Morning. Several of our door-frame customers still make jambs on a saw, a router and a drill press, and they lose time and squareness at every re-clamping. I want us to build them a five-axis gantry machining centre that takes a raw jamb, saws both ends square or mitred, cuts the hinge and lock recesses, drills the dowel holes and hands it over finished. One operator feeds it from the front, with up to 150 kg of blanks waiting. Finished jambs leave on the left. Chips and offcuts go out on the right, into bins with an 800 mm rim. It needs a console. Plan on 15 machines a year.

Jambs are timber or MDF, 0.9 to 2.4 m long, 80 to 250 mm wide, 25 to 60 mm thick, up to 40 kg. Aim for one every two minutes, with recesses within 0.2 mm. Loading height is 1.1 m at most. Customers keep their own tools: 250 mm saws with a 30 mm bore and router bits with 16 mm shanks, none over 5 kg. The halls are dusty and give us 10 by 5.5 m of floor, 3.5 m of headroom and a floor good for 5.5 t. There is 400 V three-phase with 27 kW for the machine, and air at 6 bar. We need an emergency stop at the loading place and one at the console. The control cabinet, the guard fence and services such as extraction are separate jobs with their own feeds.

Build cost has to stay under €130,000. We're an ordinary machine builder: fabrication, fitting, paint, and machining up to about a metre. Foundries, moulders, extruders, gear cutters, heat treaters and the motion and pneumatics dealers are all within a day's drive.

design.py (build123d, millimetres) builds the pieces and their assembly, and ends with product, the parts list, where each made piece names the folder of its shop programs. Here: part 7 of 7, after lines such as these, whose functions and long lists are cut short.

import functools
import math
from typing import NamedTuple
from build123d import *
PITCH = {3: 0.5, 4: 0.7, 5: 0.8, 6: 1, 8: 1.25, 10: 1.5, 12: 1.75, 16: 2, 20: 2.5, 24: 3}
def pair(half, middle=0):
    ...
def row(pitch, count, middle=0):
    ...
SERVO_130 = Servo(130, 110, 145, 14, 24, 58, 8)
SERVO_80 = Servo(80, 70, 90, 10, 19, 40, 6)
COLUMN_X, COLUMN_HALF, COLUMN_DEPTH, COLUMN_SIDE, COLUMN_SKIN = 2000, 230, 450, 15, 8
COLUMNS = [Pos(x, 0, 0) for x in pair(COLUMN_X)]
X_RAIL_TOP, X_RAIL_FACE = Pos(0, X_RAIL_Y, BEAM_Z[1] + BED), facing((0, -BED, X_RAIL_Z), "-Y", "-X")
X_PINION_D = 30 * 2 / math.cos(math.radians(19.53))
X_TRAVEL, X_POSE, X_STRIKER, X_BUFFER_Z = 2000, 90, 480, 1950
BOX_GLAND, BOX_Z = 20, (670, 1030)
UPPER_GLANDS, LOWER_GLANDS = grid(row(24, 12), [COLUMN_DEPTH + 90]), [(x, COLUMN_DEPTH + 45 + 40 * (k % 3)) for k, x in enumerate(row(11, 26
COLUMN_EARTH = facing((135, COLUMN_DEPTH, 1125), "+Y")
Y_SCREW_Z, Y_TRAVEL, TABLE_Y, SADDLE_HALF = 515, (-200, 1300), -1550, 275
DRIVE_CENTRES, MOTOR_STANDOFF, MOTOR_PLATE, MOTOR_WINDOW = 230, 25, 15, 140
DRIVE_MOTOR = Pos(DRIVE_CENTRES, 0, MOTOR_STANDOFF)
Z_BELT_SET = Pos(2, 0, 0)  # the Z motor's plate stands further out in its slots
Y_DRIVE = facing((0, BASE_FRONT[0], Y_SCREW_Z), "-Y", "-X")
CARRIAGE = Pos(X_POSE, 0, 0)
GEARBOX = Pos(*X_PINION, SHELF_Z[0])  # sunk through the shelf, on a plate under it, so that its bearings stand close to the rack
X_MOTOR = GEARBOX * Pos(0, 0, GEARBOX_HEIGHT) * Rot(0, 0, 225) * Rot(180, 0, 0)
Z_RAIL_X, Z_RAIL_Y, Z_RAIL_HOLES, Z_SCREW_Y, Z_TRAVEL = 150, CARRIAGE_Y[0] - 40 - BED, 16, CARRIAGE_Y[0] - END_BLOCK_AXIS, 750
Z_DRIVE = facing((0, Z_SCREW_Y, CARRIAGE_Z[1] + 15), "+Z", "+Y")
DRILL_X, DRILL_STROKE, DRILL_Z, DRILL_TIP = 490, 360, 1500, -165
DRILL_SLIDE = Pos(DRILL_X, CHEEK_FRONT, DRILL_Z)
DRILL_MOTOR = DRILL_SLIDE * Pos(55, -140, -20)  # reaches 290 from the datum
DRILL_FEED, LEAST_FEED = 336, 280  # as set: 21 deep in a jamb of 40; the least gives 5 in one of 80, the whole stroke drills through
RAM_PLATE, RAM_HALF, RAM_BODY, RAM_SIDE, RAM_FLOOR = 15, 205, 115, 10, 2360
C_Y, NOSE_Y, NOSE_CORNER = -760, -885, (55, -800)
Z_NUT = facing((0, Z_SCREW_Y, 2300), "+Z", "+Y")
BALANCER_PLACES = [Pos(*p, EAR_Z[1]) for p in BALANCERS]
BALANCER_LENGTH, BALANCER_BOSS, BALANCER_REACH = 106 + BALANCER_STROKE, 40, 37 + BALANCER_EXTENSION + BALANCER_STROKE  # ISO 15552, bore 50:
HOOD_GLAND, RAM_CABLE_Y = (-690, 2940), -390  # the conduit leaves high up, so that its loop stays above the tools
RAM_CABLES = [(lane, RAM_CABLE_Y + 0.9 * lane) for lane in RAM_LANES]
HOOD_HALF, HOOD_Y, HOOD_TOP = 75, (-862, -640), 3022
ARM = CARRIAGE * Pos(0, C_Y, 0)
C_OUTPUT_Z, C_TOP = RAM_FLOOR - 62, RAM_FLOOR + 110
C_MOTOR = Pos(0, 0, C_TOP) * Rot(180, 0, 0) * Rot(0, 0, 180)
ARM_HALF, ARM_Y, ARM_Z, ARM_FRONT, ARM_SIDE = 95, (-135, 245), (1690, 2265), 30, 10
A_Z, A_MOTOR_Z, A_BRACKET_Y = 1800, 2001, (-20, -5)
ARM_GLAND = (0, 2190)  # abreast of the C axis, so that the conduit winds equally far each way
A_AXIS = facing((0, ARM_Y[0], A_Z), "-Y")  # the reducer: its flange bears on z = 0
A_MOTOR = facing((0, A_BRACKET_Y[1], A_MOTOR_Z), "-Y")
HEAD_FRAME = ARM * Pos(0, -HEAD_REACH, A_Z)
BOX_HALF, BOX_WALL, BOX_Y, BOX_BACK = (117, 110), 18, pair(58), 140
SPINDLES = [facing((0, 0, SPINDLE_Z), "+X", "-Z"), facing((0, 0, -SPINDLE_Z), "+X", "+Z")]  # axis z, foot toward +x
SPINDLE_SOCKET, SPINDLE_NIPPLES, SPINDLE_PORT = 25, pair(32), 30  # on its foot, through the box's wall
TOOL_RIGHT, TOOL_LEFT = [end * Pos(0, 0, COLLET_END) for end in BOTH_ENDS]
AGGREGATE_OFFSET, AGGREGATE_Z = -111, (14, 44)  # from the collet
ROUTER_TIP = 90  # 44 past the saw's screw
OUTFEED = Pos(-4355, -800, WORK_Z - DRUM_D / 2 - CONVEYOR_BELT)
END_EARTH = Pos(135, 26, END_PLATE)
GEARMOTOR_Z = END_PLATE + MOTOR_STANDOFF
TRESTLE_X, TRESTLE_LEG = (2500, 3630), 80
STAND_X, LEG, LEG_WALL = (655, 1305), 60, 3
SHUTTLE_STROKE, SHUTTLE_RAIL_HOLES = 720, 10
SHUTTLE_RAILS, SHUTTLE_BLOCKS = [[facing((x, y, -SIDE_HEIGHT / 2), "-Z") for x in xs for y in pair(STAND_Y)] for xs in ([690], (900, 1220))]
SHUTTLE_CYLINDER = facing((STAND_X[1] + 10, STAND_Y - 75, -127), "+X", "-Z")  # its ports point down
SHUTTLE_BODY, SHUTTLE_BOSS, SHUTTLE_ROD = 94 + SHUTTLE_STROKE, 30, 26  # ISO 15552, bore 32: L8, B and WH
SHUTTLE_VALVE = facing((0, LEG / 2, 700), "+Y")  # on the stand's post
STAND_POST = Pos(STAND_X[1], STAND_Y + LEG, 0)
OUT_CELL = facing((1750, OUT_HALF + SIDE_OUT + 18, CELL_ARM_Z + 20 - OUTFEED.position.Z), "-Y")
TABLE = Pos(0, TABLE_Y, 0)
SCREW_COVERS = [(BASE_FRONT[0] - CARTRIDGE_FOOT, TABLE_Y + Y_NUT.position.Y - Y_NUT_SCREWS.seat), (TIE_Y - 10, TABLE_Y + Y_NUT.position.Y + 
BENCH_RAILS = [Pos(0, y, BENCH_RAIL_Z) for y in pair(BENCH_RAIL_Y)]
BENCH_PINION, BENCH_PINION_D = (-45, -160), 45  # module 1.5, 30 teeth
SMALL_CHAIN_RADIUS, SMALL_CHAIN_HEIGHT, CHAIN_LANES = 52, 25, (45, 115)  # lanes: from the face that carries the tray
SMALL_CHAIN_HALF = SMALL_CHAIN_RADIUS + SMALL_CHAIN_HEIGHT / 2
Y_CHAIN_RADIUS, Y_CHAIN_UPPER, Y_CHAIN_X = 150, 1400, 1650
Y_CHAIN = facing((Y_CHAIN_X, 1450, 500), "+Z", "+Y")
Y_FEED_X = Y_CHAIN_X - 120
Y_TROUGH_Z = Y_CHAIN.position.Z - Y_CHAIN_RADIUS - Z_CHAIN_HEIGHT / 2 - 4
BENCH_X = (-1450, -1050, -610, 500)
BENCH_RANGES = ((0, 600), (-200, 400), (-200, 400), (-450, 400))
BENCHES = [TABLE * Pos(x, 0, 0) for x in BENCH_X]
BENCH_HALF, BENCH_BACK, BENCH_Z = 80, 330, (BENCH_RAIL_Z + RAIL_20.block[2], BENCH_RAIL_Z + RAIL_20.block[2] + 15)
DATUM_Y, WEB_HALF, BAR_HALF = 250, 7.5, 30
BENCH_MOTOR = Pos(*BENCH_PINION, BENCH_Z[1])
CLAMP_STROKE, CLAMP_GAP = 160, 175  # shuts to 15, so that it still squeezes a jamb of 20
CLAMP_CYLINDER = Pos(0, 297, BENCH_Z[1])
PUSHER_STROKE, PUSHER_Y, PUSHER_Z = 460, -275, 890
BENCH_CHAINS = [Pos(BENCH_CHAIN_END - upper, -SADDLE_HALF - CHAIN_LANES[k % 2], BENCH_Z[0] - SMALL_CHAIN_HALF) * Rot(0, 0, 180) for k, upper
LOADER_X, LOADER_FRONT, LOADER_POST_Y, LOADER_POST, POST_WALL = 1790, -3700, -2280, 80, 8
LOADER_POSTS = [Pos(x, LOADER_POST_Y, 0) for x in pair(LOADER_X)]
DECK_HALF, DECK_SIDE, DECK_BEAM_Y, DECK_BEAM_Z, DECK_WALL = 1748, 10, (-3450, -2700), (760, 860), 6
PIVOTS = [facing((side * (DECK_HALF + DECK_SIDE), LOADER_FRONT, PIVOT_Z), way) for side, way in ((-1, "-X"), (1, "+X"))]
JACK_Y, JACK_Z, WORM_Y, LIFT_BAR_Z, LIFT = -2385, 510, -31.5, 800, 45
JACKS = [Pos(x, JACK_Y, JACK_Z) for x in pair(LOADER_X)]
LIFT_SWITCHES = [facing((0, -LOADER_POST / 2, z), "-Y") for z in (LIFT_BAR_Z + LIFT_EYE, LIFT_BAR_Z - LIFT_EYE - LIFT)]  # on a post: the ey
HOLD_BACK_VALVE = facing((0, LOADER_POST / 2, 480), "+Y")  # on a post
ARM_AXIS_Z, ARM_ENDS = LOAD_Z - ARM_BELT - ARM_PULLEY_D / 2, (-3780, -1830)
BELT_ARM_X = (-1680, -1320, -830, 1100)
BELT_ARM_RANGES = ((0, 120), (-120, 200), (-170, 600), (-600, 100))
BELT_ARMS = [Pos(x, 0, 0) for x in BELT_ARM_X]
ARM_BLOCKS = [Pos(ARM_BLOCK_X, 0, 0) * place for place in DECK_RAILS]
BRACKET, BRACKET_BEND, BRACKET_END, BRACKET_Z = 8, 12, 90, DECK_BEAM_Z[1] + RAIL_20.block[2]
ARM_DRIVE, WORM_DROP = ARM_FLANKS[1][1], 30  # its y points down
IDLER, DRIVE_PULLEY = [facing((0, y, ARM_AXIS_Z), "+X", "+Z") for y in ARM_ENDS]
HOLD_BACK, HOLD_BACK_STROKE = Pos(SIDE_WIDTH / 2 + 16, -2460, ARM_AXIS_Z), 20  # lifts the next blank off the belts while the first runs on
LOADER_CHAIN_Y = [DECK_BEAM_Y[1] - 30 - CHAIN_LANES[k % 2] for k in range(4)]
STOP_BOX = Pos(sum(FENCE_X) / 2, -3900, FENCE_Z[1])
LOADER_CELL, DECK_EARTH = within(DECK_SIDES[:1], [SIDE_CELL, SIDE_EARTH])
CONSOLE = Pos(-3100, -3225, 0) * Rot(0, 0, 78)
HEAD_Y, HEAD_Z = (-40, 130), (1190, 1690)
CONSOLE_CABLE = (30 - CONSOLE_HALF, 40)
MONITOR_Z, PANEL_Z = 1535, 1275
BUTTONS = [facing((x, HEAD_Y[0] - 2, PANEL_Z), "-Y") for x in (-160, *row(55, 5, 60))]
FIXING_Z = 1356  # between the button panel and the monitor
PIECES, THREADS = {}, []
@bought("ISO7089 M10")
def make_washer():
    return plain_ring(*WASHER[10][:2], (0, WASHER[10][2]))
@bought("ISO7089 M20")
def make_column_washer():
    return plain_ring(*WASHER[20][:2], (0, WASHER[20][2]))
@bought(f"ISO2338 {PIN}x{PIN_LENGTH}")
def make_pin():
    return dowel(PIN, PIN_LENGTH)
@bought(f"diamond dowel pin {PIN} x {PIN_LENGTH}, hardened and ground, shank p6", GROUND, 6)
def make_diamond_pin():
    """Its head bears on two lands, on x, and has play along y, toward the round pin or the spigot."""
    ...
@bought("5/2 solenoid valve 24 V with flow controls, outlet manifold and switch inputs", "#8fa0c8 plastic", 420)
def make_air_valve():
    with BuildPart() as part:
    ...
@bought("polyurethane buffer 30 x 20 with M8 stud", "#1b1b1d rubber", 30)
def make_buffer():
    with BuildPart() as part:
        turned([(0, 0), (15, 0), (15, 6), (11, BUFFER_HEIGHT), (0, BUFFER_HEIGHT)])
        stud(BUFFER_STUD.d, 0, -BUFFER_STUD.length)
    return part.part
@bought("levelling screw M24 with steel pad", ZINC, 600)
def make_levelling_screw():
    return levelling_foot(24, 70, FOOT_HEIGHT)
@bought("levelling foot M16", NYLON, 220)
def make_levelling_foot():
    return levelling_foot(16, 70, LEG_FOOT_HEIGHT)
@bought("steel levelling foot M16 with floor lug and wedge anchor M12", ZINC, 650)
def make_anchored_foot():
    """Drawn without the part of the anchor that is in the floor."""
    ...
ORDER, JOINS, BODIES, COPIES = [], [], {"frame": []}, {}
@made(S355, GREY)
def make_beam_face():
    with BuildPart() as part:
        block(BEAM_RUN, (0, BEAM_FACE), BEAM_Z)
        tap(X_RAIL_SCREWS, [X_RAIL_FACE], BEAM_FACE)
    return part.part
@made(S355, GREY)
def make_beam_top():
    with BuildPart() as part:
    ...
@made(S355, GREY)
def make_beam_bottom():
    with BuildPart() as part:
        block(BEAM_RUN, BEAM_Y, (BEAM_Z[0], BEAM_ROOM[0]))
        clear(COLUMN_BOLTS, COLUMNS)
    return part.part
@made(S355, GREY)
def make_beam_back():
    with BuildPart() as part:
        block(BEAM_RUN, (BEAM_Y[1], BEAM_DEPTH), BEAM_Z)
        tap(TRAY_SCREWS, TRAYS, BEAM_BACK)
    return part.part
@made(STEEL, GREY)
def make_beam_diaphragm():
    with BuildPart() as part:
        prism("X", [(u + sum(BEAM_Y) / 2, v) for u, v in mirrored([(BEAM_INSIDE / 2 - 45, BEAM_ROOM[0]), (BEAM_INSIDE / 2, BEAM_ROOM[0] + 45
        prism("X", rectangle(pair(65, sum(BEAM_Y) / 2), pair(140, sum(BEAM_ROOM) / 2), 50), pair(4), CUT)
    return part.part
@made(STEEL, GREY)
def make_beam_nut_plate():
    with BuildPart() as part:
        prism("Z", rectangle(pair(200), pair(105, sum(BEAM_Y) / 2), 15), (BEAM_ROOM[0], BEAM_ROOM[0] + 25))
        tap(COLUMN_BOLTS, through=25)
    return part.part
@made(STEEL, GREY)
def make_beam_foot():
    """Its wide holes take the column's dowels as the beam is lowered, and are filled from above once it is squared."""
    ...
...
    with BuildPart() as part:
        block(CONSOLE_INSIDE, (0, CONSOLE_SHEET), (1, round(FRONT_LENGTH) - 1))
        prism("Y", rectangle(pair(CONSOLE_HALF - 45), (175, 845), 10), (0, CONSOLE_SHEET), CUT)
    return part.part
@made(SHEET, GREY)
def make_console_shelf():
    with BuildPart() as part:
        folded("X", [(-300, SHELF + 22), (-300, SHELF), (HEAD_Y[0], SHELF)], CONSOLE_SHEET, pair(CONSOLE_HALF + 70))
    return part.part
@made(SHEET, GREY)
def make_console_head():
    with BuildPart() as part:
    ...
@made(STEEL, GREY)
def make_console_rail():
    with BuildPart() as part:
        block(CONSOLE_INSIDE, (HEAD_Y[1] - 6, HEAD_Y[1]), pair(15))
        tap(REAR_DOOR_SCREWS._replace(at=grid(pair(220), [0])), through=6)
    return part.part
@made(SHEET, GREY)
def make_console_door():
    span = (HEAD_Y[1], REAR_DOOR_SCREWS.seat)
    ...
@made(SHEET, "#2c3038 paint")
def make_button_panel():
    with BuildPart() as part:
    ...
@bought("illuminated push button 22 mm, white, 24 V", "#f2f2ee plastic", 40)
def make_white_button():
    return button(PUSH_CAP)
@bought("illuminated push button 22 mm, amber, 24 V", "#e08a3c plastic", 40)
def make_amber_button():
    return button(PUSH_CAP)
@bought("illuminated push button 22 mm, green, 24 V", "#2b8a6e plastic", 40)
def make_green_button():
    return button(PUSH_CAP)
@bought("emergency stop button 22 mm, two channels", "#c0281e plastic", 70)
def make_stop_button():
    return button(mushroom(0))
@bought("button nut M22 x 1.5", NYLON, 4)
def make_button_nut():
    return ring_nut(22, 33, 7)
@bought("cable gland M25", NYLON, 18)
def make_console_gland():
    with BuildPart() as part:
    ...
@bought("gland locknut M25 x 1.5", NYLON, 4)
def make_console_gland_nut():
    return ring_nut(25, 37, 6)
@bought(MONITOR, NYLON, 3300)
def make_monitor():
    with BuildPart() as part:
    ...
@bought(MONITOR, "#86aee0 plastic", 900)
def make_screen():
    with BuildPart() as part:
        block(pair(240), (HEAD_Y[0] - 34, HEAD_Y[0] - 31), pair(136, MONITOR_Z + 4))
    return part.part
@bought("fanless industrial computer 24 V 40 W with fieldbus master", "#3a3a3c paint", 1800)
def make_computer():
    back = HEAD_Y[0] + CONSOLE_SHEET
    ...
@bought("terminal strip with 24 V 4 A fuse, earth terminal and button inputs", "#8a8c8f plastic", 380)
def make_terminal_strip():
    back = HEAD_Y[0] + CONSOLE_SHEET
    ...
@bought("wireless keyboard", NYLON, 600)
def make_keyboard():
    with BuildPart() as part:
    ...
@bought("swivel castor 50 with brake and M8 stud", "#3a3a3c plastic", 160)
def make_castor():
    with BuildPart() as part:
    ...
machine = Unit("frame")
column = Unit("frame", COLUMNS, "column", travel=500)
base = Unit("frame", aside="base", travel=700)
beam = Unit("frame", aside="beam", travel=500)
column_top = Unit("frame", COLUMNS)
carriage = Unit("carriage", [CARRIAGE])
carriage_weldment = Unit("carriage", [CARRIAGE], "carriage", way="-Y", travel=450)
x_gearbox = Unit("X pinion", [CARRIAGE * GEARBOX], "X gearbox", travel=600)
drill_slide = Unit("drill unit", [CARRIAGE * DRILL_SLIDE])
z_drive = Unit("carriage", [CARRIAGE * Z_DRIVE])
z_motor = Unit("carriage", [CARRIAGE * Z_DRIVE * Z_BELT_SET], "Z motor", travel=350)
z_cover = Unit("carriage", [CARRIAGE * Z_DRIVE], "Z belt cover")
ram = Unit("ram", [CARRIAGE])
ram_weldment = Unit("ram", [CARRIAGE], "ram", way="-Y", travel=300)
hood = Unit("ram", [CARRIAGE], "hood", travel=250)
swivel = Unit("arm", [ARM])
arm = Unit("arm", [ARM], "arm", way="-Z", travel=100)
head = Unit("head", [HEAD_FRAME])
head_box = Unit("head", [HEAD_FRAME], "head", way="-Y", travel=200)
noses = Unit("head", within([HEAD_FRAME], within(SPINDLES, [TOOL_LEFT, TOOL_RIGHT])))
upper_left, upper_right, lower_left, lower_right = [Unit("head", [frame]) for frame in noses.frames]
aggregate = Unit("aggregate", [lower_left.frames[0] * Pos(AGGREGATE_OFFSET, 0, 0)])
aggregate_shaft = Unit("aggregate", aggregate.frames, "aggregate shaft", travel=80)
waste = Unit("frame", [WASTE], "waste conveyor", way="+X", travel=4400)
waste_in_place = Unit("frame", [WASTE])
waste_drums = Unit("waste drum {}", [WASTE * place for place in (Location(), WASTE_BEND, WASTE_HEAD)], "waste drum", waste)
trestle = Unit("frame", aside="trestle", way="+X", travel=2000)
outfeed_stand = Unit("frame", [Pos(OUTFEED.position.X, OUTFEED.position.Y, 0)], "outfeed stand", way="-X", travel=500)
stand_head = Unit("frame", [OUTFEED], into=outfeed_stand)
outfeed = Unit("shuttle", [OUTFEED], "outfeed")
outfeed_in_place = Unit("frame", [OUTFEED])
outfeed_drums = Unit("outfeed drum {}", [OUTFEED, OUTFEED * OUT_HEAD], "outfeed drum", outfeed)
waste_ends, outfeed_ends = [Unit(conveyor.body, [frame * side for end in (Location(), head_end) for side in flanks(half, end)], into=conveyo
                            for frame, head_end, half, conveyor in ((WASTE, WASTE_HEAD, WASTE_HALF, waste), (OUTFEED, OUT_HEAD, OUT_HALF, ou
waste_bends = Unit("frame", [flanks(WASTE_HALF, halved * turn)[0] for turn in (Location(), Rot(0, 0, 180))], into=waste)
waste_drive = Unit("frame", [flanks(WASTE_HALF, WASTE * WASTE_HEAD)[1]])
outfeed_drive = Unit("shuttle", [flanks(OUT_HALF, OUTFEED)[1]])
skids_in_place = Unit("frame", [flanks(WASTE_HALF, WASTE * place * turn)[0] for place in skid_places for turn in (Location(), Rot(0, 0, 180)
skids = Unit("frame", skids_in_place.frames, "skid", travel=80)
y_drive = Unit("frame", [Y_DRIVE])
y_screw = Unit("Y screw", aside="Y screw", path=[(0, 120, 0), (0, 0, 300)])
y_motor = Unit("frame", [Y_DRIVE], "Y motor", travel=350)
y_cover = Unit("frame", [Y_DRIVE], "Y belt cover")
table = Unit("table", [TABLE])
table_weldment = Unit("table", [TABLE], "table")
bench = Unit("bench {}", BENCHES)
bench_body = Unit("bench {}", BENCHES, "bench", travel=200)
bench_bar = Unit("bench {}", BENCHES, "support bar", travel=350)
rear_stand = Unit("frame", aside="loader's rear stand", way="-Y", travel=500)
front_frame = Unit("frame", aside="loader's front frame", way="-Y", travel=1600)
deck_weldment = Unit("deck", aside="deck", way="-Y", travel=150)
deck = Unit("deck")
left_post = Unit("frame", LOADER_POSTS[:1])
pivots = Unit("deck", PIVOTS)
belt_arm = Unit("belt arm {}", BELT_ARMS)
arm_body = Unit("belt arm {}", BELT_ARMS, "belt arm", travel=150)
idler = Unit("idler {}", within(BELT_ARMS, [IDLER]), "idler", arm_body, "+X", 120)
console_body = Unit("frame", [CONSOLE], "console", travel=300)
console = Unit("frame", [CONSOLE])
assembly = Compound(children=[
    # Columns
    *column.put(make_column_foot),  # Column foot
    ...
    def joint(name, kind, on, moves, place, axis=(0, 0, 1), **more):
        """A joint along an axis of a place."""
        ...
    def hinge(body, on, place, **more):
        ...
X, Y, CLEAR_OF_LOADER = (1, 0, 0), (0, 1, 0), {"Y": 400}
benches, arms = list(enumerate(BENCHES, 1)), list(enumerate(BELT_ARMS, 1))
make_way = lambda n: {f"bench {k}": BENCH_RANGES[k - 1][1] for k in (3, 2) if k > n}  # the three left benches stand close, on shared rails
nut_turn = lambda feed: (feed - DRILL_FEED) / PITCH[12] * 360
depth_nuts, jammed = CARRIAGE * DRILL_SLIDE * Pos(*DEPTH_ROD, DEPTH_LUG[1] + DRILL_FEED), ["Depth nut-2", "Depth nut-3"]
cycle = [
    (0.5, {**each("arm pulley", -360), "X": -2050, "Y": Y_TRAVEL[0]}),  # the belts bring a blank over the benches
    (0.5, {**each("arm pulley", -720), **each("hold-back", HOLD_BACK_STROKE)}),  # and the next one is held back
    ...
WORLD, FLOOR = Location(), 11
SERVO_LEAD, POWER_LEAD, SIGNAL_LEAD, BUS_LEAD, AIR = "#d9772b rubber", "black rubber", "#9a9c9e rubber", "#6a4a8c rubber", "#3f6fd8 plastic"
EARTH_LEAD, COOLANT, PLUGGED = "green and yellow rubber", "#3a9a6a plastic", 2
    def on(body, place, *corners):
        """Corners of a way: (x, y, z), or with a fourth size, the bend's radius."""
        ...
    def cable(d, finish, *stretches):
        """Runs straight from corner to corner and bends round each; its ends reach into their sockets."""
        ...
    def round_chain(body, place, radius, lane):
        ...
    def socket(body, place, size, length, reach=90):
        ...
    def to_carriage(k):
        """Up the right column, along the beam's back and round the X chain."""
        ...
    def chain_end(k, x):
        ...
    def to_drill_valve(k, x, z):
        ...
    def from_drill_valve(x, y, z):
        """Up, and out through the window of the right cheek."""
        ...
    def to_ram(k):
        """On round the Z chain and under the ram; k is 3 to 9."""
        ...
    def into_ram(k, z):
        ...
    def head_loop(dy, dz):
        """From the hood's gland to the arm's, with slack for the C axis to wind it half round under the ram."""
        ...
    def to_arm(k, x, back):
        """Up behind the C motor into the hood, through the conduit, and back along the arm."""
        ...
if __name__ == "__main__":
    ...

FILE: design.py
    def to_spindle(k, x, back, lane, port):
        """Past the A motor, through the sleeve in the A axis at (x, z) lane, and on to the port at (x, z)."""
        side = math.copysign(62, x)
        return (to_arm(k, x, back) + on("arm", ARM, (side, back, A_MOTOR_Z + 70), (side, back, A_Z + 110), (lane[0], back, A_Z + lane[1]))
                + on("head", HEAD_FRAME, (lane[0], 90, lane[1]), (port[0], 0, lane[1]), (port[0], 0, port[1])))

    def from_box(k, z):
        return on("frame", COLUMNS[1], (*LOWER_GLANDS[k], BOX_Z[0] - BOX_GLAND), (*LOWER_GLANDS[k], z))

    def to_bench(n, k):
        """Into the trough from behind, round the Y chain, along the table's front, round the bench's own chain, and across below the loader's gearmotors; k is 0 or 1."""
        lane, place = row(12, 8)[2 * n - 2 + k], BENCHES[n - 1] * BENCH_CHAINS[n - 1]
        x, low, high, back = Y_CHAIN_X - lane, Y_CHAIN.position.Z - Y_CHAIN_RADIUS, Y_CHAIN.position.Z + Y_CHAIN_RADIUS, Y_FEED_X + lane
        front, z, side, lying = -SADDLE_HALF - 9, 715 + 0.6 * lane, row(8, 2)[k], Y_TROUGH_Z + 8
        y, across = BENCH_CHAINS[n - 1].position.Y - side, 802 - 10 * k
        return (from_box(2 * n - 2 + k, 560 + lane) + on("frame", WORLD, (1760, 770, 560 + lane), (back, 770, 560 + lane), (back, 770, lying), (back, -520 + lane, lying), (x, -520 + lane, lying), (x, -410, low))
                + round_chain("table", TABLE * Y_CHAIN, Y_CHAIN_RADIUS, lane) + on("table", TABLE, (x, -120, high), (x, front, z), (BENCH_X[n - 1] + 610, front, z), (BENCH_X[n - 1] + 500, y, BENCH_Z[0] - 2 * SMALL_CHAIN_HALF + SMALL_CHAIN_HEIGHT / 2))
                + round_chain(f"bench {n}", place, SMALL_CHAIN_RADIUS, side) + on(f"bench {n}", BENCHES[n - 1], (110, y, BENCH_Z[0] - SMALL_CHAIN_HEIGHT / 2), (110, y, across), (20 * k - 160, y, across)))

    def on_floor(k, y):
        """Down to the floor, and forward under the base and the waste belt; k is 8 to 25."""
        start, x, back = COLUMN_X + LOWER_GLANDS[k][0], 150 + 21 * k, 1230 - 12 * k
        return from_box(k, 560) + on("frame", WORLD, (start, back, 260), (start, back, FLOOR), (x, back, FLOOR), (x, y, FLOOR))

    def up_loader_post(lane, z):
        """Strapped to the outside of the left post; lane is 0 to 6."""
        x, y, aside, face = -1990 + 10 * lane, -1900 - 10 * lane, LOADER_POST_Y - 30 + 10 * lane, -LOADER_X - LOADER_POST / 2 - 7
        return on_floor(13 + lane, y) + on("frame", WORLD, (x, y, FLOOR), (x, aside, FLOOR), (face, aside, FLOOR, 40), (face, aside, z))

    def post_lane(n, k):
        return -LOADER_X + LOADER_POST / 2 + 10 + 11 * k, LOADER_POST_Y + LOADER_POST / 2 + 9 * n

    def to_belt_arm(n, k):
        """Up the inside of the left post, across to the deck, and round the arm's chain; k is 0 for the lead, 1 for the air tube."""
        y, z, rise, across = DECK_BEAM_Y[1] - 39, 788 + 16 * n + 7.5 * k, 11 * k - 1715, 620 + 11 * n
        side, x = row(-8, 2)[k], -45 - 11 * k
        lane, body = LOADER_CHAIN_Y[n - 1] + side, f"belt arm {n}"
        low, high = BRACKET_Z - 2 * SMALL_CHAIN_HALF + SMALL_CHAIN_HEIGHT / 2, BRACKET_Z - SMALL_CHAIN_HEIGHT / 2
        along = on("deck", WORLD, (rise, y, z), (BELT_ARM_X[n - 1] - 130, y, z), (BELT_ARM_X[n - 1] - 30, lane, low)) if n > 1 else on("deck", WORLD, (rise, lane, low))
        return (on("frame", WORLD, (*post_lane(n, k), across), (rise, y if n > 1 else lane, across)) + along
                + round_chain(body, BELT_ARMS[n - 1] * loader_chain_place(n - 1), SMALL_CHAIN_RADIUS, side) + on(body, BELT_ARMS[n - 1], (x, lane, high), (x, lane, ARM_AXIS_Z)))

    def to_arm_motor(n):
        y, z = -2210 + 11 * n, ARM_AXIS_Z - WORM_DROP
        return (on_floor(8 + n, y) + on("frame", WORLD, (-1600, y, FLOOR), (*post_lane(n, 0), FLOOR)) + to_belt_arm(n, 0)
                + on(f"belt arm {n}", BELT_ARMS[n - 1], (-45, -2300, ARM_AXIS_Z), (-45, -2240, 885), (78, -2180, 885), (78, -2120, z), (78, ARM_ENDS[1] - 210, z)))

    def to_hold_back(n):
        (x, y), z = post_lane(n, 1), HOLD_BACK_VALVE.position.Z + row(20, 4)[n - 1]
        return (on("frame", WORLD, (-LOADER_X + 28, y, z), (x, y, z)) + to_belt_arm(n, 1)
                + on(f"belt arm {n}", BELT_ARMS[n - 1] * HOLD_BACK, (-92, -140, 0), (-92, -80, -80), (0, 0, -80), (0, 0, -40)))

    def to_stand(k, x, y):
        """Along the floor behind the machine, to a conveyor's stand."""
        start = on_floor(k, 0)[:4]
        return start + on("frame", WORLD, (x, start[-1][1].Y, FLOOR), (x, y, FLOOR))

    balancer_port = lambda k: on("ram", CARRIAGE * BALANCER_PLACES[k], (-14, -90, 235), (0, -110, BALANCER_LENGTH - 17), (0, -66, BALANCER_LENGTH - 17))
    motor_box = lambda unit, side: on(unit.body, unit.frames[0], (130, 105 * side, GEARMOTOR_Z + 100), (-10, 105 * side, GEARMOTOR_Z + 100))
    end_earth = lambda unit, side: on(unit.body, unit.frames[0], (-10, 125 * side, 146), (80, 125 * side, 146)) + on(unit.body, unit.frames[0] * END_EARTH, (-55, 0, 8), (-8, 0, 8))
    jack_motor = lambda side, out: on("frame", JACKS[0], (-140, WORM_Y, side * (50 + out)))
    y_socket = (Y_DRIVE * DRIVE_MOTOR * Pos(0, 0, -0.91 * SERVO_LENGTH)).position.Y
    shuttle_valve, port_z = OUTFEED.position + STAND_POST.position + Vector(0, LEG / 2 + 22, SHUTTLE_VALVE.position.Z - OUTFEED.position.Z), BOX_HALF[1] - SPINDLE_PORT
    cables = [
        cable(7, EARTH_LEAD, on("frame", COLUMNS[1] * COLUMN_EARTH, (0, 95, 28), (0, 70, 28), (0, 40, 8), (0, 8, 8))),
        cable(5, EARTH_LEAD, end_earth(waste_drive, -1)),
        cable(5, EARTH_LEAD, end_earth(outfeed_drive, 1)),
        cable(5, EARTH_LEAD, jack_motor(1, 0), jack_motor(1, 60), on("deck", DECK_EARTH, (0, 110, 8), (0, 8, 8))),
        cable(12, SERVO_LEAD, to_carriage(0), chain_end(0, 215), on("carriage", CARRIAGE, (215, 325, 2460)), socket("carriage", CARRIAGE * X_MOTOR, SERVO_130, SERVO_LENGTH)),
        cable(12, SERVO_LEAD, to_carriage(1), chain_end(1, -165), socket("carriage", CARRIAGE * Z_DRIVE * Z_BELT_SET * DRIVE_MOTOR, SERVO_130, BRAKE_SERVO_LENGTH, 100)),
        cable(10, POWER_LEAD, to_carriage(2), chain_end(2, 150), on("carriage", CARRIAGE, (150, 65, 2415), (375, 65, 2415), (375, -250, 2300), (375, -250, 1700, 60), (450, -330, 1700, 60)), on("drill unit", CARRIAGE * DRILL_MOTOR, (-60, -50, 380), (0, 0, 380), (0, 0, 245))),
        cable(10, SERVO_LEAD, into_ram(6, 2520), on("ram", CARRIAGE, (0, C_Y + 102, 2520)), socket("ram", ARM * C_MOTOR, SERVO_80, SMALL_SERVO_LENGTH, 64)),
        cable(10, SERVO_LEAD, to_arm(7, 0, A_BRACKET_Y[1] + 0.91 * SMALL_SERVO_LENGTH), socket("arm", ARM * A_MOTOR, SERVO_80, SMALL_SERVO_LENGTH)[1:]),
        cable(12, POWER_LEAD, to_spindle(8, 55, 95, (7, 0), (0, port_z))),
        cable(12, POWER_LEAD, to_spindle(9, -20, 95, (-7, 0), (0, -port_z))),
        cable(8, COOLANT, to_spindle(4, 25, 120, (0, 9), (SPINDLE_NIPPLES[0], port_z))),
        cable(8, COOLANT, on("head", HEAD_FRAME, *[(SPINDLE_NIPPLES[1], 0, z) for z in pair(port_z)])),
        cable(8, COOLANT, to_spindle(5, -40, 120, (0, -9), (SPINDLE_NIPPLES[0], -port_z))),
        cable(40, POWER_LEAD, on("ram", CARRIAGE, (-HOOD_HALF - 30, *HOOD_GLAND)), head_loop(0, 0), on("arm", ARM, (-ARM_HALF - 30, *ARM_GLAND))),  # conduit
        cable(10, AIR, to_ram(3), on("ram", CARRIAGE, (150, RAM_CABLES[0][1], 2265), (150, -330, 2340), (150, -330, 2430))),
        cable(10, AIR, on("ram", CARRIAGE, (150, -306, 2465), (150, -265, 2465)), balancer_port(1)),
        cable(10, AIR, on("ram", CARRIAGE, (150, -354, 2465), (150, -420, 2465), (150, -420, 2600), (-150, -400, 2600)), balancer_port(0)),
        cable(8, AIR, to_drill_valve(10, 250, 2260)),
        cable(6, SIGNAL_LEAD, to_drill_valve(11, 225, 2230)),
        cable(6, AIR, from_drill_valve(245, 45, 2365), on("carriage", CARRIAGE * DRILL_SLIDE, (0, -28, 865), (0, -28, 650))),
        cable(6, AIR, from_drill_valve(215, 20, 2385), on("carriage", CARRIAGE * DRILL_SLIDE, (-140, -28, 830), (-140, -28, 220), (-70, -28, 220))),
        *[cable(9, SERVO_LEAD, to_bench(n, 0), on(f"bench {n}", at * BENCH_MOTOR, (-115, 140, 29), (-70, 140, 68), (-30, 140, 68))) for n, at in benches],
        *[cable(6, AIR, to_bench(n, 1), on(f"bench {n}", at, (-140, 90, 790), (-76, 90, 790))) for n, at in benches],
        *[cable(6, BUS_LEAD, on(f"bench {n}", at, (-45, 0, BENCH_Z[1] + 98), (-45, 0, 905), (-48, 86, 905), (-48, 86, BENCH_Z[1] + 85))) for n, at in benches],
        *[cable(8, AIR, on(f"bench {n}", at, (-76, y, 790), (-125, y, 790)), on(f"bench {n}", at * CLAMP_CYLINDER, (-125, 0, z), (-46, 0, z))) for n, at in benches for y, z in ((160, 12), (140, CLAMP_STROKE + 43))],
        *[cable(6, AIR, on(f"bench {n}", at, (x, 172, 797), (x, y, 797), (port, y, 797), (port, y, PUSHER_Z - 20))) for n, at in benches for x, y, port in ((-30, 232, 25), (-62, 245, 42))],
        cable(12, SERVO_LEAD, on_floor(8, y_socket), on("frame", WORLD, (-DRIVE_CENTRES, y_socket, FLOOR)), socket("frame", Y_DRIVE * DRIVE_MOTOR, SERVO_130, SERVO_LENGTH)[1:]),
        *[cable(8, SIGNAL_LEAD, to_arm_motor(n)) for n, at in arms],
        *[cable(6, AIR, to_hold_back(n)) for n, at in arms],
        cable(8, SIGNAL_LEAD, up_loader_post(0, JACK_Z - 120), jack_motor(-1, 70), jack_motor(-1, 0)),
        *[cable(5, SIGNAL_LEAD, up_loader_post(k, place.position.Z - 90), on("frame", LOADER_POSTS[0] * place, (-60, 0, 22), (-12, 0, 22))) for k, place in zip((2, 1), LIFT_SWITCHES)],
        cable(6, SIGNAL_LEAD, up_loader_post(3, 820), on("deck", LOADER_CELL, (0, -90, 125), (0, -90, 52), (0, 0, 52), (0, 0, 25))),
        cable(6, SIGNAL_LEAD, up_loader_post(4, 800), on("deck", STOP_BOX, (-130, 1400, -200), (-130, 1180, -75), (-76, 1000, -75), (-76, 260, -75), (-90, 0, 30), (-36, 0, 30))),
        *[cable(d, kind, up_loader_post(k, 340), on("frame", LOADER_POSTS[0] * HOLD_BACK_VALVE, (-70, y, 22), (-28, y, 22))) for k, d, kind, y in ((5, 6, SIGNAL_LEAD, -20), (6, 8, AIR, 20))],
        cable(16, SIGNAL_LEAD, on_floor(20, -1700), on("frame", WORLD, (-3500, -1700, FLOOR)), on("frame", CONSOLE, (CONSOLE_CABLE[0], 480, FLOOR), (CONSOLE_CABLE[0], 360, 108), (*CONSOLE_CABLE, 108), (*CONSOLE_CABLE, 1480), (-130, -14, 1480), (-130, -14, FIXING_Z + 44))),
        cable(8, BUS_LEAD, on("frame", CONSOLE, (-56, -14, FIXING_Z + 30), (64, -14, FIXING_Z + 30))),
        cable(8, POWER_LEAD, on("frame", CONSOLE, (140, 0, 1500), (140, 30, 1560), (0, 60, MONITOR_Z), (0, HEAD_Y[0], MONITOR_Z))),
        *[cable(4, SIGNAL_LEAD, on("frame", CONSOLE * place, (0, 0, -45), (0, 0, -110)), on("frame", CONSOLE, (x, 68, FIXING_Z + 14), (x, 8, FIXING_Z + 14))) for place, x in zip(BUTTONS, row(18, len(BUTTONS), -120))],
        cable(10, POWER_LEAD, to_stand(21, TRESTLE_X[1] + 48, -1215), on("frame", WORLD, (TRESTLE_X[1] + 48, -1215, 705)), on("frame", waste_drive.frames[0], (130, 65, 40)), motor_box(waste_drive, -1)),
        cable(10, SIGNAL_LEAD, to_stand(22, -3100, -425), on("frame", WORLD, (-3100, -425, 570), (-3190, -322, 570), (-3190, -322, 150, 80)), on("shuttle", OUTFEED, (230, 478, -762, 80), (230, 478, -200)), motor_box(outfeed_drive, 1)),  # hangs in a loop
        cable(6, SIGNAL_LEAD, to_stand(23, -3010, -385), on("frame", OUTFEED * OUT_CELL, (-405, 0, -52), (45, 0, -52), (70, 0, 10), (20, 0, 10))),
        *[cable(d, kind, to_stand(k, shuttle_valve.X + dx, shuttle_valve.Y), on("frame", Pos(shuttle_valve), (dx, 0, -50))) for k, d, kind, dx in ((24, 6, SIGNAL_LEAD, 18), (25, 8, AIR, -18))],
        *[cable(6, AIR, on("frame", Pos(shuttle_valve), (-28, 0, z), (x, 0, z), (x, -110, z)), on("frame", OUTFEED * SHUTTLE_CYLINDER, (85 - z, 0, port), (38, 0, port))) for x, z, port in ((-70, -10, -14), (-100, -30, 14 - SHUTTLE_BODY))],
    ]
    product = {
        "name": "Five-axis portal machining centre for door jambs",
        "yearly": 15,

        "pieces": {name: entry for name, entry in PIECES.items() if name in COPIES},
        "bodies": BODIES,
        # Screws on the carriage, ram, head and benches, and all set screws, are put in with thread locker, which no join lists
        "joins": JOINS,
        "joints": [
            joint("X", "slide", "frame", "carriage", CARRIAGE * X_RAIL_TOP, X, range=[-X_TRAVEL - X_POSE, X_TRAVEL - X_POSE]),
            hinge("X pinion", "carriage", CARRIAGE * GEARBOX),
            hinge("X rotor", "carriage", CARRIAGE * GEARBOX),
            joint("Z", "slide", "carriage", "ram", CARRIAGE * Z_NUT, range=[-Z_TRAVEL, 0]),
            hinge("Z screw", "carriage", CARRIAGE * Z_DRIVE),
            hinge("Z rotor", "carriage", CARRIAGE * Z_DRIVE * Z_BELT_SET * DRIVE_MOTOR),
            joint("C", "hinge", "ram", "arm", ARM * Pos(0, 0, RAM_FLOOR), range=[-200, 200]),
            hinge("C rotor", "ram", ARM * Pos(0, 0, C_TOP)),
            joint("A", "hinge", "arm", "head", ARM * A_AXIS, range=[-185, 185]),
            hinge("A input", "arm", ARM * A_AXIS),
            hinge("A rotor", "arm", ARM * A_MOTOR),
            hinge("upper spindle", "head", HEAD_FRAME * SPINDLES[0]),
            hinge("lower spindle", "head", HEAD_FRAME * SPINDLES[1]),
            hinge("aggregate", "head", HEAD_FRAME * SPINDLES[1] * TOOL_LEFT * Pos(AGGREGATE_OFFSET, 0, AGGREGATE_Z[1])),
            joint("drill feed", "slide", "carriage", "drill unit", CARRIAGE * DRILL_SLIDE, range=[-DRILL_STROKE, 0], after={nut: nut_turn(DRILL_STROKE) for nut in ("depth lock", "depth stop")}),
            joint("depth lock", "screw", "drill unit", "depth lock", depth_nuts, pitch=PITCH[12], range=[0, nut_turn(DRILL_STROKE)], holds_by=jammed),
            joint("depth stop", "screw", "drill unit", "depth stop", depth_nuts, pitch=PITCH[12], range=[nut_turn(LEAST_FEED), nut_turn(DRILL_STROKE)], after={"depth lock": nut_turn(DRILL_STROKE)}, holds_by=jammed),
            hinge("drill", "drill unit", CARRIAGE * DRILL_MOTOR),
            joint("Y", "slide", "frame", "table", TABLE * Pos(0, 0, Y_SCREW_Z), Y, range=list(Y_TRAVEL)),
            hinge("Y screw", "frame", Y_DRIVE),
            hinge("Y rotor", "frame", Y_DRIVE * DRIVE_MOTOR),
            *[joint(f"bench {n}", "slide", "table", f"bench {n}", at * BENCH_RAILS[0], X, range=list(BENCH_RANGES[n - 1]), after={**CLEAR_OF_LOADER, **make_way(n)}) for n, at in benches],
            *[hinge(f"bench pinion {n}", f"bench {n}", at * BENCH_MOTOR) for n, at in benches],
            *[joint(f"clamp {n}", "slide", f"bench {n}", f"clamp {n}", at * CLAMP_CYLINDER, range=[-CLAMP_STROKE, 0]) for n, at in benches],
            *[joint(f"pusher {n}", "slide", f"bench {n}", f"pusher {n}", at * Pos(WEB_HALF + 28, PUSHER_Y, PUSHER_Z), Y, range=[0, PUSHER_STROKE]) for n, at in benches],
            *[hinge(f"waste drum {n}", "frame", at, axis=(0, -1 if n == 3 else 1, 0)) for n, at in enumerate(waste_drums.frames, 1)],
            *[hinge(f"hold-down wheel {n}", "frame", at * Pos(0, WHEEL_LIFT, -40)) for n, at in enumerate(waste_bends.frames, 1)],
            joint("shuttle", "slide", "frame", "shuttle", OUTFEED * SHUTTLE_BLOCKS[0], X, range=[0, SHUTTLE_STROKE]),
            *[hinge(f"outfeed drum {n}", "shuttle", at, axis=(0, -1 if n == 1 else 1, 0)) for n, at in enumerate(outfeed_drums.frames, 1)],
            joint("lift", "slide", "frame", "lifter", JACKS[0], range=[-LIFT, 0]),
            hinge("jack shaft", "frame", JACKS[0] * Pos(0, WORM_Y, 0), axis=X),
            joint("deck", "hinge", "frame", "deck", PIVOTS[1]),
            *[joint(f"belt arm {n}", "slide", "deck", f"belt arm {n}", at * ARM_BLOCKS[0], X, range=list(BELT_ARM_RANGES[n - 1]), after=CLEAR_OF_LOADER, holds_by=[f"Clamp lever-{n}", "Front deck beam-1"]) for n, at in arms],
            *[hinge(f"arm pulley {n}", f"belt arm {n}", at * DRIVE_PULLEY) for n, at in arms],
            *[hinge(f"idler {n}", f"belt arm {n}", at * IDLER) for n, at in arms],
            *[joint(f"hold-back {n}", "slide", f"belt arm {n}", f"hold-back {n}", at * HOLD_BACK, range=[0, HOLD_BACK_STROKE]) for n, at in arms],
        ],
        "loops": [{"between": ["deck", "lifter"], "at": [DECK_HALF + DECK_SIDE / 2, JACK_Y, LIFT_BAR_Z], "axis": list(X), "type": "slot", "along": list(Y)}],
        "couples": [
            {"follows": "X pinion", "drive": "X", "ratio": -360 / (math.pi * X_PINION_D), "between": ["X pinion-1", "X rack-1"], "unit": True},
            {"follows": "X rotor", "drive": "X pinion", "ratio": 10, "between": ["Gearbox input-1", "Gearbox output-1"], "unit": True},
            {"follows": "Z screw", "drive": "Z", "ratio": -36, "between": ["Z screw-1", "Z nut-1"], "unit": True},
            {"follows": "Z rotor", "drive": "Z screw", "between": ["Z motor pulley-1", "Z screw pulley-1"], "belt": "Z belt-1"},
            {"follows": "C rotor", "drive": "C", "ratio": -100, "between": ["C input-1", "C output-1"], "unit": True},
            {"follows": "A input", "drive": "A", "ratio": -50, "between": ["A input-1", "A output-1"], "unit": True},
            {"follows": "A rotor", "drive": "A input", "between": ["A motor pulley-1", "A input-1"], "belt": "A belt-1"},
            {"follows": "aggregate", "drive": "lower spindle", "between": ["Aggregate pulley-1", "Aggregate pulley-2"], "belt": "Aggregate belt-1"},
            {"follows": "Y screw", "drive": "Y", "ratio": 9, "between": ["Y screw-1", "Y nut-1"], "unit": True},
            {"follows": "Y rotor", "drive": "Y screw", "between": ["Y motor pulley-1", "Y screw pulley-1"], "belt": "Y belt-1"},
            *[{"follows": f"bench pinion {n}", "drive": f"bench {n}", "ratio": -360 / (math.pi * BENCH_PINION_D), "between": [f"Bench pinion-{n}", "Bench rack-1"], "unit": True} for n, at in benches],
            *[{"follows": f"waste drum {n}", "drive": "waste drum 3", "between": [f"Waste drum-{n}", "Waste drum-3"], "belt": "Waste belt-1"} for n in (1, 2)],
            {"follows": "outfeed drum 2", "drive": "outfeed drum 1", "between": ["Outfeed drum-2", "Outfeed drum-1"], "belt": "Outfeed belt-1"},
            {"follows": "jack shaft", "drive": "lift", "ratio": 360, "between": ["Jack worm-1", "Jack spindle-1"], "unit": True},
            *[{"follows": f"idler {n}", "drive": f"arm pulley {n}", "between": [f"Idler pulley-{n}", f"Drive pulley-{n}"], "belt": f"Arm belt-{n}"} for n, at in arms],
        ],
        "springs": [{"copy": f"{name} screw cover-1", "from": ["frame", [0, ends[0], Y_SCREW_Z]], "to": ["table", [0, ends[1], Y_SCREW_Z]]} for name, ends in zip(("Front", "Rear"), SCREW_COVERS)],
        "drives": [
            {"joint": "X", "by": ["Servo-1", "Servo shaft-1"], "rated": 2900, "peak": 7000, "speed": 1000},
            {"joint": "Z", "by": ["Brake servo-1", "Brake servo shaft-1"], "rated": 4500, "peak": 11000, "speed": 500, "brake": True},
            {"joint": "C", "by": ["Small servo-1", "Small servo shaft-1"], "rated": 240, "peak": 600, "speed": 180, "brake": True},
            {"joint": "A", "by": ["Small servo-2", "Small servo shaft-2"], "rated": 240, "peak": 600, "speed": 180, "brake": True},
            {"joint": "upper spindle", "by": ["Spindle-1", "Spindle shaft-1"], "rated": 4, "peak": 6, "speed": 108000},
            {"joint": "lower spindle", "by": ["Spindle-2", "Spindle shaft-2"], "rated": 4, "peak": 6, "speed": 36000},
            {"joint": "drill feed", "by": ["Drill slide-1", "Drill yoke-1"], "rated": 630, "peak": 750, "speed": 200},
            {"joint": "drill", "by": ["Drill motor-1", "Drill shaft-1"], "rated": 1.7, "peak": 3, "speed": 36000},
            {"joint": "Y", "by": ["Servo-2", "Servo shaft-2"], "rated": 2800, "peak": 7000, "speed": 1000},
            *[{"joint": f"bench {n}", "by": [f"Bench motor-{n}", f"Bench motor shaft-{n}"], "rated": 1000, "peak": 2500, "speed": 250, "brake": True} for n, at in benches],
            *[{"joint": f"clamp {n}", "by": [f"Clamp cylinder-{n}", f"Clamp piston-{n}"], "rated": 900, "peak": 1050, "speed": 200} for n, at in benches],
            *[{"joint": f"pusher {n}", "by": [f"Pusher cylinder-{n}", f"Pusher slider-{n}"], "rated": 250, "peak": 290, "speed": 300} for n, at in benches],
            {"joint": "waste drum 3", "by": ["Waste gearmotor-1", "Conveyor output-1"], "rated": 40, "peak": 65, "speed": 210},
            {"joint": "outfeed drum 1", "by": ["Outfeed gearmotor-1", "Conveyor output-2"], "rated": 40, "peak": 65, "speed": 210},
            {"joint": "shuttle", "by": ["Shuttle cylinder-1", "Shuttle rod-1"], "rated": 370, "peak": 410, "speed": 300},
            {"joint": "lift", "by": ["Driving jack-1", "Jack worm-1"], "rated": 4000, "peak": 6000, "speed": 23, "brake": True},
            *[{"joint": f"arm pulley {n}", "by": [f"Arm gearbox-{n}", f"Arm gearbox shaft-{n}"], "rated": 15, "peak": 20, "speed": 210} for n, at in arms],
            *[{"joint": f"hold-back {n}", "by": [f"Hold back cylinder-{n}", f"Hold back pad-{n}"], "rated": 230, "peak": 260, "speed": 100} for n, at in arms],
        ],
        "tools": [{"on": "Router bit-1", "at": list((HEAD_FRAME * SPINDLES[0] * TOOL_RIGHT * Pos(0, 0, ROUTER_TIP)).position), "payload_kg": 5}],
        "carries": [{"on": [f"Support bar-{n}" for n, at in benches], "newtons": 400}, {"on": [f"Belt arm-{n}" for n, at in arms], "newtons": 1500}],
        # Rails, all from the cabinet through the connector box: 400 V three-phase 45 A from the isolator; 560 V DC link 30 A from the servo supply;
        # 24 V 20 A from the control supply; air at 6 bar from the service unit. Each drive, inverter and starter has its breaker in the cabinet, each 24 V branch a 4 A fuse.
        # X, Y, Z: servo drives, 20 A peak, orange 4 x 2.5 mm2 with brake and encoder pairs. C, A: servo drives, 8 A peak, orange 4 x 1 mm2 with the same pairs.
        # Benches: servo drives, 4 A peak, orange 4 x 0.75 mm2 with brake, encoder, 24 V and fieldbus pairs; the violet link feeds each valve block and its cylinder switches.
        # Spindles: one inverter each, 16 A, black 4 x 2.5 mm2 with a thermistor pair. Drill motor: inverter, 3 A, black 4 x 1 mm2.
        # Leads and hoses from the hood on are made for torsion of 360 degrees a metre; they twist over the 0.7 m from the arm's gland to the spindles.
        # Coolant: the cabinet's chiller, 2 kW and 4 l/min, feeds the two spindle jackets in series; the flow switch in the connector box releases the inverters.
        # Drill feed: a 24 V output and two inputs of the fieldbus coupler, in one grey lead to its valve. The regulator feeds the two balance cylinders only.
        # Side conveyor's slide and hold-back pads: a valve each, with its air tube and a grey lead for its 24 V output and switch inputs.
        # Conveyors, loader belts and lift: motor starters, 1.2 A each, 4 x 1 mm2; the lift's brake opens with its motor. Brakes take 24 V 0.8 A from their drives.
        # The lift's two limit switches drop its starter, 3 short of the spindles' stop collars.
        # Earth: 16 mm2 from the connector box to the stud on the right column; the portal and base are bolted to it. Each motor has its earth core,
        # and 4 mm2 jumpers carry it on to studs on the two conveyors and the loader's deck.
        # Both stop buttons open two channels of the safety controller, which ramps the drives down, takes their torque off, drops the starters and sets the brakes; check valves keep the clamps shut.
        # The machine is drawn without the guard and interlocked gate that must stand round it in use; its cabinet, chiller and dust extractor are left out too
        "cables": cables,
        "spec": {"grams": 4950000,
                 "size": [8700, 4900, 3170], "volts": 400, "watts": 27000},
        "order": ORDER,
        "show": [{"move": {**move, "upper spindle": 1080 * k, "lower spindle": 1080 * k, "drill": 720 * k, "waste drum 3": 150 * k}, "seconds": seconds} for k, (seconds, move) in enumerate(cycle, 1)],
    }
